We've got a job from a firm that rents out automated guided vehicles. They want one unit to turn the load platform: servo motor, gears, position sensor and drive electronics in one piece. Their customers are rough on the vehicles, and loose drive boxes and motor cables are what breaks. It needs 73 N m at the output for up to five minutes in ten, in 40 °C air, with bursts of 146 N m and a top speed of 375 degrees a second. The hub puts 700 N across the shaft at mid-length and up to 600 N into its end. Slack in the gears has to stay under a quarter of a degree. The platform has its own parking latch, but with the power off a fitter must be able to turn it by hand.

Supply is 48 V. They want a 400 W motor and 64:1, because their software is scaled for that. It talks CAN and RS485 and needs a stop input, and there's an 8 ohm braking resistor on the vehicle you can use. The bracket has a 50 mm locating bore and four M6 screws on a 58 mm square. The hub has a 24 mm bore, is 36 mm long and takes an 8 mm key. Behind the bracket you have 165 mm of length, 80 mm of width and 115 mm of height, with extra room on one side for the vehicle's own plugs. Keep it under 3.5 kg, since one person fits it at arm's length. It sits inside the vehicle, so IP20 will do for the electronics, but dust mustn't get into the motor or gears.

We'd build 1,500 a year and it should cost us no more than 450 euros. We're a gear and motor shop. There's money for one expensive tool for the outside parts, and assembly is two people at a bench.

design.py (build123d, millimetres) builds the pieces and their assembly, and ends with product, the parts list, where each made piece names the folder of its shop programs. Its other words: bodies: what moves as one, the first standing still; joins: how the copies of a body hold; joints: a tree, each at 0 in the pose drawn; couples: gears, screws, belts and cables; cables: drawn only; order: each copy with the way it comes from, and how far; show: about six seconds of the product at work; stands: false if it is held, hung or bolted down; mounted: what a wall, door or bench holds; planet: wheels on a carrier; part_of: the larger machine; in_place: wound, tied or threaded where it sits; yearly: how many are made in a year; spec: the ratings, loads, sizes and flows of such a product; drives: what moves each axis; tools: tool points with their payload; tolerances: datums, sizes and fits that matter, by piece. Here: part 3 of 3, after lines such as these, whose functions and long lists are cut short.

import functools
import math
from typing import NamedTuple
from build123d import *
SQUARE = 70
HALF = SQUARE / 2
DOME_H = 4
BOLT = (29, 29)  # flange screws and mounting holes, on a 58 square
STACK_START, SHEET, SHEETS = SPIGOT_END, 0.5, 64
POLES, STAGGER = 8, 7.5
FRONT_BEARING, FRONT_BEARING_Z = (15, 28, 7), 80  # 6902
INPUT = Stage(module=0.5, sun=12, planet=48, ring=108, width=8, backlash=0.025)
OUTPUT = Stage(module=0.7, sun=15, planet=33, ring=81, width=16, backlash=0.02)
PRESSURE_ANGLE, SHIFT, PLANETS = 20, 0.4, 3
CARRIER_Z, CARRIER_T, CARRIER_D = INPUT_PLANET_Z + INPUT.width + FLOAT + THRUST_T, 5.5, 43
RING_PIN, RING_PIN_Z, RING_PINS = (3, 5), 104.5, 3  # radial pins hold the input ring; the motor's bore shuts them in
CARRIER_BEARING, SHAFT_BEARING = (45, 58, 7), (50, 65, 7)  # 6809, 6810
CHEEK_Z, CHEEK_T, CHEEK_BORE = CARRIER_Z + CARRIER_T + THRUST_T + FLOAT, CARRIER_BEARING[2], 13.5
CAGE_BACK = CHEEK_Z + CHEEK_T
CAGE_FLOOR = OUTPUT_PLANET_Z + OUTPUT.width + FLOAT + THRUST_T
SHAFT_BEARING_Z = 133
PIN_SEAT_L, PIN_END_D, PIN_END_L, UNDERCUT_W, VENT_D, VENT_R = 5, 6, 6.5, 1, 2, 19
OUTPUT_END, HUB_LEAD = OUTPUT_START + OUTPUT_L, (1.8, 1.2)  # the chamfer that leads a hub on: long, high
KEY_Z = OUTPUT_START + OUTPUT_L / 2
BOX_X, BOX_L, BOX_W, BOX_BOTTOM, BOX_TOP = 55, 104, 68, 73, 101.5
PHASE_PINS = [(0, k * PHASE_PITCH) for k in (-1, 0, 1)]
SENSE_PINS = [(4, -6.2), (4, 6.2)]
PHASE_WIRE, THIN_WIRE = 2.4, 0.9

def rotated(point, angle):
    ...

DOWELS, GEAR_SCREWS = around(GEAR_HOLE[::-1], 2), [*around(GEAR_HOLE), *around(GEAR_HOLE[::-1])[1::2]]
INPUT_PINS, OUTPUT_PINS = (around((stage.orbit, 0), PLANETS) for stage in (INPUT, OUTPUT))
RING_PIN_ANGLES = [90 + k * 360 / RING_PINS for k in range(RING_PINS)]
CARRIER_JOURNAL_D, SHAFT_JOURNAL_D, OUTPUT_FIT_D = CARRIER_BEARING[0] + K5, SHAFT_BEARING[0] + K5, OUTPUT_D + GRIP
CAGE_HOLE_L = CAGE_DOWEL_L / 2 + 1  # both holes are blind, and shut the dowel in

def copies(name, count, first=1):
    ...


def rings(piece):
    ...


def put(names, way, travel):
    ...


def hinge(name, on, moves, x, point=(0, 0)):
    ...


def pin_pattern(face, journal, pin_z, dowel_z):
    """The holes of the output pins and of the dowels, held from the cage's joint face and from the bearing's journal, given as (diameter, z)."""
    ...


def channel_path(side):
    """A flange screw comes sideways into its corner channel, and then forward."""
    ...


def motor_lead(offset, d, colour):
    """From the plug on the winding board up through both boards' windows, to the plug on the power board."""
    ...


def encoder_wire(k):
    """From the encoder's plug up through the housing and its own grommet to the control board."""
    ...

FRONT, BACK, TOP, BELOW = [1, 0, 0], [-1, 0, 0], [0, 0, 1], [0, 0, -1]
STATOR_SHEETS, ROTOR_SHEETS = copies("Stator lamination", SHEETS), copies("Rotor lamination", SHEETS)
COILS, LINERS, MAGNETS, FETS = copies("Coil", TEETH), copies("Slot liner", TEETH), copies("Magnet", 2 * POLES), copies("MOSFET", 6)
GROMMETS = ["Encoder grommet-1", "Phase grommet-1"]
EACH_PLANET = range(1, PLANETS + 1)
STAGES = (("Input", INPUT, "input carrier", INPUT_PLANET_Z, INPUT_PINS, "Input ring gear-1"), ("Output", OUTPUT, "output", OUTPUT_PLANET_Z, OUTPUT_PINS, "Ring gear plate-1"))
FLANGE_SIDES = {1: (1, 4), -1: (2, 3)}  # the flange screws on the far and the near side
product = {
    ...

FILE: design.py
    "bodies": {
        "frame": ["Stator housing-1"],
        "rotor": ["Motor shaft-1", *ROTOR_SHEETS, *MAGNETS, "Magnet band-1", *copies("Balance ring", 2), "Rear bearing inner ring-1", "Front bearing inner ring-1", "Encoder hub-1", "Encoder magnet-1", "Input sun-1"],
        "input carrier": ["Input carrier-1", "Output sun-1", "Carrier thrust washer-1", *copies("Input pin", PLANETS), *copies("Input thrust washer", PLANETS)],
        "output": ["Output shaft-1", "Output key-1", "Carrier cheek-1", "Carrier bearing inner ring-1", "Output bearing inner ring-1",
                   *copies("Cage screw", PLANETS), *copies("Cage dowel", PLANETS), *copies("Output pin", PLANETS), *copies("Output thrust washer", 2 * PLANETS)],
        **{f"{stage.lower()} planet {k}": [f"{stage} planet-{k}", f"{stage} needle bearing-{k}"] for stage, *_ in STAGES for k in EACH_PLANET},
    },
    # Sealant closes the screwed joints of rear housing to stator housing and of ring gear plate to gear housing; it is not drawn
    "joins": [
        *[[a, b, "glue"] for sheets in (STATOR_SHEETS, ROTOR_SHEETS) for a, b in zip(sheets, sheets[1:])],  # bonding varnish
        *[[STATOR_SHEETS[k], "Stator housing-1", "press"] for k in (*range(1, SHEETS, 8), -1)],  # the shrink fit
        *[[ROTOR_SHEETS[k], "Motor shaft-1", "glue"] for k in (*range(0, SHEETS, 8), -1)],
        ["End insulator-1", STATOR_SHEETS[0], "glue"], ["End insulator-2", STATOR_SHEETS[-1], "glue"],  # impregnating resin, as are the next two
        *[[coil, "End insulator-1", "glue"] for coil in COILS],
        *[[liner, coil, "glue"] for liner, coil in zip(LINERS, COILS)],
        *[[part, "Winding board-1", "solder"] for part in (*COILS, "Winding thermistor-1", "Phase socket-2")],
        *[[ring, "Motor shaft-1", "glue"] for ring in copies("Balance ring", 2)],
        *[[magnet, ROTOR_SHEETS[SHEETS // 4 + k // POLES * SHEETS // 2], "glue"] for k, magnet in enumerate(MAGNETS)],
        ["Magnet band-1", "Magnet-1", "glue"],
        ["Encoder hub-1", "Motor shaft-1", "glue"], ["Encoder magnet-1", "Encoder hub-1", "glue"],
        ["Rear bearing inner ring-1", "Motor shaft-1", "press"], ["Front bearing inner ring-1", "Motor shaft-1", "press"], ["Front bearing outer ring-1", "Stator housing-1", "press"],
        ["Circlip-1", "Stator housing-1", "snap"], ["Motor seal-1", "Stator housing-1", "press"], ["Clocking pin-1", "Stator housing-1", "press"], ["Stator key pin-1", "Stator housing-1", "press"],
        ["Input sun-1", "Motor shaft-1", "press"], ["Output sun-1", "Input carrier-1", "glue"],
        *[[f"{stage} needle bearing-{k}", f"{stage} planet-{k}", "press"] for stage, *_ in STAGES for k in EACH_PLANET],
        *[[f"Input pin-{k}", "Input carrier-1", "press"] for k in EACH_PLANET],
        *[[f"{pin}-{k}", cheek, "press"] for pin in ("Output pin", "Cage dowel") for k in EACH_PLANET for cheek in ("Output shaft-1", "Carrier cheek-1")],
        *[[pin, "Ring gear plate-1", "press"] for pin in copies("Ring pin", RING_PINS)],
        *[[pin, "Input ring gear-1", "glue"] for pin in copies("Ring pin", RING_PINS)],  # oil-proof retaining compound, 175 C, wicked in before the grease: it fills the play, so the pins share the torque
        ["Separating washer-1", "Input ring gear-1", "glue"],  # the bond holds it until the motor's wall shuts it in
        ["Carrier bearing inner ring-1", "Carrier cheek-1", "press"], ["Output bearing inner ring-1", "Output shaft-1", "press"], ["Output key-1", "Output shaft-1", "press"],
        ["Output seal-1", "Gear housing-1", "press"],
        *[[dowel, "Ring gear plate-1", "press"] for dowel in copies("Gear dowel", 2)],
        *[[grommet, "Drive base-1", "snap"] for grommet in GROMMETS],
        ["Encoder socket-1", "Encoder board-1", "solder"],
        *[[part, "Control board-1", "solder"] for part in ("Encoder socket-2", "Signal socket-1", "Stacking socket-1")],
        *[[part, "Power board-1", "solder"] for part in ("Power socket-1", "Phase socket-1", "Stacking header-1", *FETS)],
        ["Encoder plug-1", "Encoder socket-1", "press"], ["Encoder plug-2", "Encoder socket-2", "press"],  # these two latch
        ["Phase plug-1", "Phase socket-1", "press"], ["Phase plug-2", "Phase socket-2", "press"],
        *[[guide, "Drive cover-1", "glue"] for guide in copies("Light guide", 2)],
        ["Warning label-1", "Stator housing-1", "glue"],
    ],
    "joints": [
        hinge("output", "frame", "output", SHAFT_BEARING_Z),
        hinge("input carrier", "frame", "input carrier", CARRIER_Z + CARRIER_T / 2),
        hinge("rotor", "frame", "rotor", FRONT_BEARING_Z),
        *[hinge(f"{stage.lower()} planet {k}", carrier, f"{stage.lower()} planet {k}", x + gears.width / 2, pins[k - 1]) for stage, gears, carrier, x, pins, _ in STAGES for k in EACH_PLANET],
    ],
    "couples": [
        {"follows": "input carrier", "drive": "output", "ratio": OUTPUT.ratio, "between": ["Output sun-1", "Output planet-1"], "planet": True},
        {"follows": "rotor", "drive": "input carrier", "ratio": INPUT.ratio, "between": ["Input sun-1", "Input planet-1"], "planet": True},
        *[{"follows": f"{stage.lower()} planet {k}", "drive": carrier, "ratio": -gears.ring / gears.planet, "between": [f"{stage} planet-{k}", ring], "planet": True}
          for stage, gears, carrier, _, _, ring in STAGES for k in EACH_PLANET],
    ],
    # Rated: 1.27 N m x 64 x 0.9. Peak: the current limit is set to twice rated. Speed: 4000 rpm / 64.
    # The output needles last 25,000 h there and have a static safety of 3 at the peak. Under 700 N across the shaft its bearings last 25,000 h.
    # Heat sets the duty: rated torque for 6 minutes in 10, or 70 % of it without end, in air of 40 C. The drive cuts the current back from 130 C in the winding.
    "drives": [{"joint": "output", "by": [STATOR_SHEETS[SHEETS // 4], "Magnet-1"], "rated": 73, "peak": 146, "speed": 375, "brake": False}],
    "tools": [{"on": "Output shaft-1", "at": [KEY_Z, 0, HALF], "payload_kg": 70}],  # 700 N across the shaft
    # Rails:  48 V, 10 A rated: vehicle's battery, fuse and safety contactor > power socket > bus capacitors > bridge, which can give 31.5 A
    #         24 V, 0.2 A, optional: signal socket > stacking header > diode; it keeps the logic alive while the contactor is open
    #         12 V, 0.15 A: either of these > 1 A fuse > step-down converter on the power board > three gate drivers and the 3.3 V converter
    #         3.3 V, 0.3 A: > current amplifiers; stacking header > controller, CAN and RS485 transceivers; encoder wires > sensor
    # Motor:  six MOSFETs > harness with a phase plug at each end, three 1.5 mm2 leads > winding board > twelve coils in star
    # Heat:   thermistor between two coils > two thin wires of that harness > power board > stacking header > controller; a second one lies by the MOSFETs
    # Braking: the battery takes the current; above 60 V a chopper switches the vehicle's resistor (8 ohm, 100 W, 7.5 A), between the power socket's plus and its middle pin
    # Encoder: sensor's A, B, index and pulse-width angle > six wires with a plug at each end > controller's timer
    # Buses:  signal socket > a suppressor array for each bus > CAN and RS485 transceivers > controller
    # Stop:   the vehicle's stop button opens the contactor in the 48 V line, and isolated input 1 trips the bridge timer's break input
    # Motor and gears are sealed. The drive is open round its sockets, IP20; its gasket only seats the cover and keeps out splashes from below.
    "cables": [*[motor_lead(y, PHASE_WIRE, colour) for (_, y), colour in zip(PHASE_PINS, ("red", "yellow", "blue"))],
               *[motor_lead(y, THIN_WIRE, "white") for _, y in SENSE_PINS], *[encoder_wire(k) for k in range(6)]],
    "order": [
        {"put": ["Stator housing-1"]},
        put("Stator key pin-1", TOP, 8),
        {"group": "stator", "steps": [
            {"put": [STATOR_SHEETS[0]]},
            *[put(sheet, FRONT, 5) for sheet in STATOR_SHEETS[1:]],
            put(LINERS, FRONT, 35),
            put("End insulator-1", BACK, 10),
            put("End insulator-2", FRONT, 10),
            {"put": COILS, "in_place": "wound"},
            {"group": "winding board", "steps": [{"put": ["Winding board-1"]}, put("Winding thermistor-1", FRONT, 5), put("Phase socket-2", BACK, 5)]},
            put("@winding board", BACK, 18)]},
        put("@stator", BACK, 45),  # into the hot housing, with its notch on the key pin
        put(rings("Front bearing"), BACK, 60),
        put("Circlip-1", BACK, 55),
        put("Clocking pin-1", BACK, 10),
        {"group": "rotor", "steps": [
            {"put": ["Motor shaft-1"]},
            put("Balance ring-2", BACK, 65),
            *[put(sheet, BACK, 62) for sheet in ROTOR_SHEETS[::-1]],
            put(MAGNETS[POLES:], BACK, 62),
            put(MAGNETS[:POLES], BACK, 46),
            put("Balance ring-1", BACK, 30),
            {"put": ["Magnet band-1"], "in_place": "wound"},
            put(rings("Rear bearing"), BACK, 20),
            put("Encoder hub-1", BACK, 10),
            put("Encoder magnet-1", BACK, 10),
            put("Input sun-1", FRONT, 15)]},
        put("@rotor", BACK, 75),  # guided by a mandrel on its front journal
        {"group": "rear end", "steps": [{"put": ["Rear housing-1"]}, put("Wave washer-1", FRONT, 25)]},  # its seat centres the washer, and grease keeps it there
        put("@rear end", BACK, 36),
        put(copies("Tie washer", 4), BACK, 42),  # all washers under heads are slipped onto their screws and go in with them
        put(copies("Small spring washer", 4, 5), BACK, 42),
        put(copies("Tie screw", 4), BACK, 58),
        {"group": "encoder", "steps": [{"put": ["Encoder board-1"]}, put("Encoder socket-1", BACK, 5)]},
        put("@encoder", BACK, 15),
        put(copies("Encoder screw", 3), BACK, 18),
        {"put": ["Encoder plug-1"], "path": [[0, 0, 4], [-12, 0, 0]]},
        put("Cover gasket-1", BACK, 5),
        put("Encoder cover-1", BACK, 5),
        put(copies("Cover washer", 4), BACK, 5),
        put(copies("Small spring washer", 4), BACK, 5),
        put(copies("Cover screw", 4), BACK, 12),
        put("Motor seal-1", FRONT, 26),  # the motor is closed now, and is test run

        {"group": "gearhead", "steps": [
            {"put": ["Gear housing-1"]},
            {"group": "output", "steps": [
                {"put": ["Output shaft-1"]},
                put(rings("Output bearing"), FRONT, 52),
                put(copies("Cage dowel", PLANETS), BACK, 10),
                put(copies("Output pin", PLANETS), BACK, 25),
                put(copies("Output thrust washer", PLANETS), BACK, 26),
                *[step for k in EACH_PLANET for step in (
                    {"group": f"output planet {k}", "steps": [{"put": [f"Output planet-{k}"]}, put(f"Output needle bearing-{k}", BACK, 18)]},
                    put(f"@output planet {k}", BACK, 26))],
                put(copies("Output thrust washer", PLANETS, PLANETS + 1), BACK, 8),
                put("Carrier cheek-1", BACK, 8),
                put(copies("Cage screw", PLANETS), BACK, 18)]},
            put("@output", BACK, 64),
            {"group": "ring", "steps": [{"put": ["Ring gear plate-1"]}, put(copies("Gear dowel", 2), BACK, 38), put("O-ring-1", BACK, 20)]},
            put("@ring", BACK, 28),
            put(copies("Gear screw", len(GEAR_SCREWS)), BACK, 38),
            put("Output seal-1", FRONT, 44),
            put(rings("Carrier bearing"), BACK, 25),
            put("Preload shim-1", BACK, 18),
            put("Input ring gear-1", BACK, 18),
            *[put(f"Ring pin-{k}", [0, *rotated((1, 0), a)], 8) for k, a in enumerate(RING_PIN_ANGLES, 1)],
            {"group": "carrier", "steps": [
                {"put": ["Input carrier-1"]},
                put(copies("Input pin", PLANETS), BACK, 8),
                put("Output sun-1", FRONT, 8),
                put("Carrier thrust washer-1", FRONT, 26),
                put(copies("Input thrust washer", PLANETS), BACK, 10)]},
            put("@carrier", BACK, 42),
            *[step for k in EACH_PLANET for step in (
                {"group": f"input planet {k}", "steps": [{"put": [f"Input planet-{k}"]}, put(f"Input needle bearing-{k}", BACK, 10)]},
                put(f"@input planet {k}", BACK, 11))],
            # Needles and bearings go in greased, and both stages get 12 g of synthetic EP gear grease, NLGI 0, for life: a third of the free room. It is not drawn
            put("Separating washer-1", BACK, 5),
            put("Output key-1", TOP, 10)]},
        put("@gearhead", FRONT, 22),  # closed, with nothing loose; its shaft is turned until the sun finds the planets
        *[{"put": [f"{piece}-{k}" for k in pair], "path": channel_path(side)} for piece in ("Flange washer", "Flange spring washer", "Flange screw") for side, pair in FLANGE_SIDES.items()],
        put("Phase plug-2", TOP, 12),  # the finished harness; its other plug passes through the grommet and both windows
        put("Base spacer-1", TOP, 4),
        {"group": "base", "steps": [{"put": ["Drive base-1"]}, put(GROMMETS, BELOW, 8)]},
        put("@base", TOP, 10),
        put(copies("Base screw", 5), TOP, 12),
        put("Drive gasket-1", TOP, 6),
        {"group": "control", "steps": [{"put": ["Control board-1"]}, put(["Signal socket-1", "Stacking socket-1", "Encoder socket-2"], TOP, 6)]},
        put("@control", TOP, 6),
        put(copies("Lower standoff", 4), TOP, 10),
        {"put": ["Encoder plug-2"], "path": [[-4, 0, 0], [0, 0, 15]]},
        {"group": "power", "steps": [{"put": ["Power board-1"]}, put([*FETS, "Phase socket-1"], TOP, 6), put(["Power socket-1", "Stacking header-1"], BELOW, 6)]},
        put("@power", TOP, 12),
        put(copies("Upper standoff", 4), TOP, 10),
        {"put": ["Phase plug-1"], "path": [[-7, 0, 0], [0, 0, 10]]},
        put("Thermal pad-1", TOP, 8),
        {"group": "lid", "steps": [{"put": ["Drive cover-1"]}, put(copies("Light guide", 2), [0, 1, 0], 6)]},
        put("@lid", TOP, 28),
        put(copies("Lid screw", 4), TOP, 10),
        put("Warning label-1", [0, -1, 0], 5),
    ],
    "tolerances": {
        "Input carrier": {"general": "ISO 2768-mK", "features": [{"at": [*p, CARRIER_T / 2], "size": "H6"} for p in INPUT_PINS]},
        # Each output pin and cage dowel is pressed into both of these, so their hole patterns must agree.
        "Output shaft": pin_pattern(CAGE_BACK, (SHAFT_JOURNAL_D, SHAFT_BEARING_Z + SHAFT_BEARING[2] / 2), CAGE_FLOOR + PIN_SEAT_L / 2, CAGE_BACK + CAGE_HOLE_L / 2),
        "Carrier cheek": pin_pattern(CHEEK_T, (CARRIER_JOURNAL_D, CHEEK_T / 2), CHEEK_T / 2, CHEEK_T / 2),
    },
    "show": [{"move": {"output": 360}, "seconds": 2.5}, {"light": True, "seconds": 0.5}, {"move": {"output": 90}, "seconds": 2}, {"move": {"output": 0}, "seconds": 1}],
    "stands": False,
    "mounted": ["Gear housing-1"],
    "part_of": "automated guided vehicle",
    "spec": {
        "size": [OUTPUT_END + DOME_H, SQUARE, BOX_TOP],
        "grams": 3000,
        "volts": 48,
        "watts": 400,
        "ip": 20,
        "mates": [["Gear housing-1", f"holes {2 * BOLT[0]}"]],
        "loads": [
            {"on": "Output shaft-1", "newtons": 700, "way": BELOW, "at": [KEY_Z, 0, HALF]},
            {"on": "Output shaft-1", "newtons": 600, "way": BACK, "at": [OUTPUT_END, 0, HALF]},
            {"joint": "output", "newton_metres": 73},
        ],
    },
}
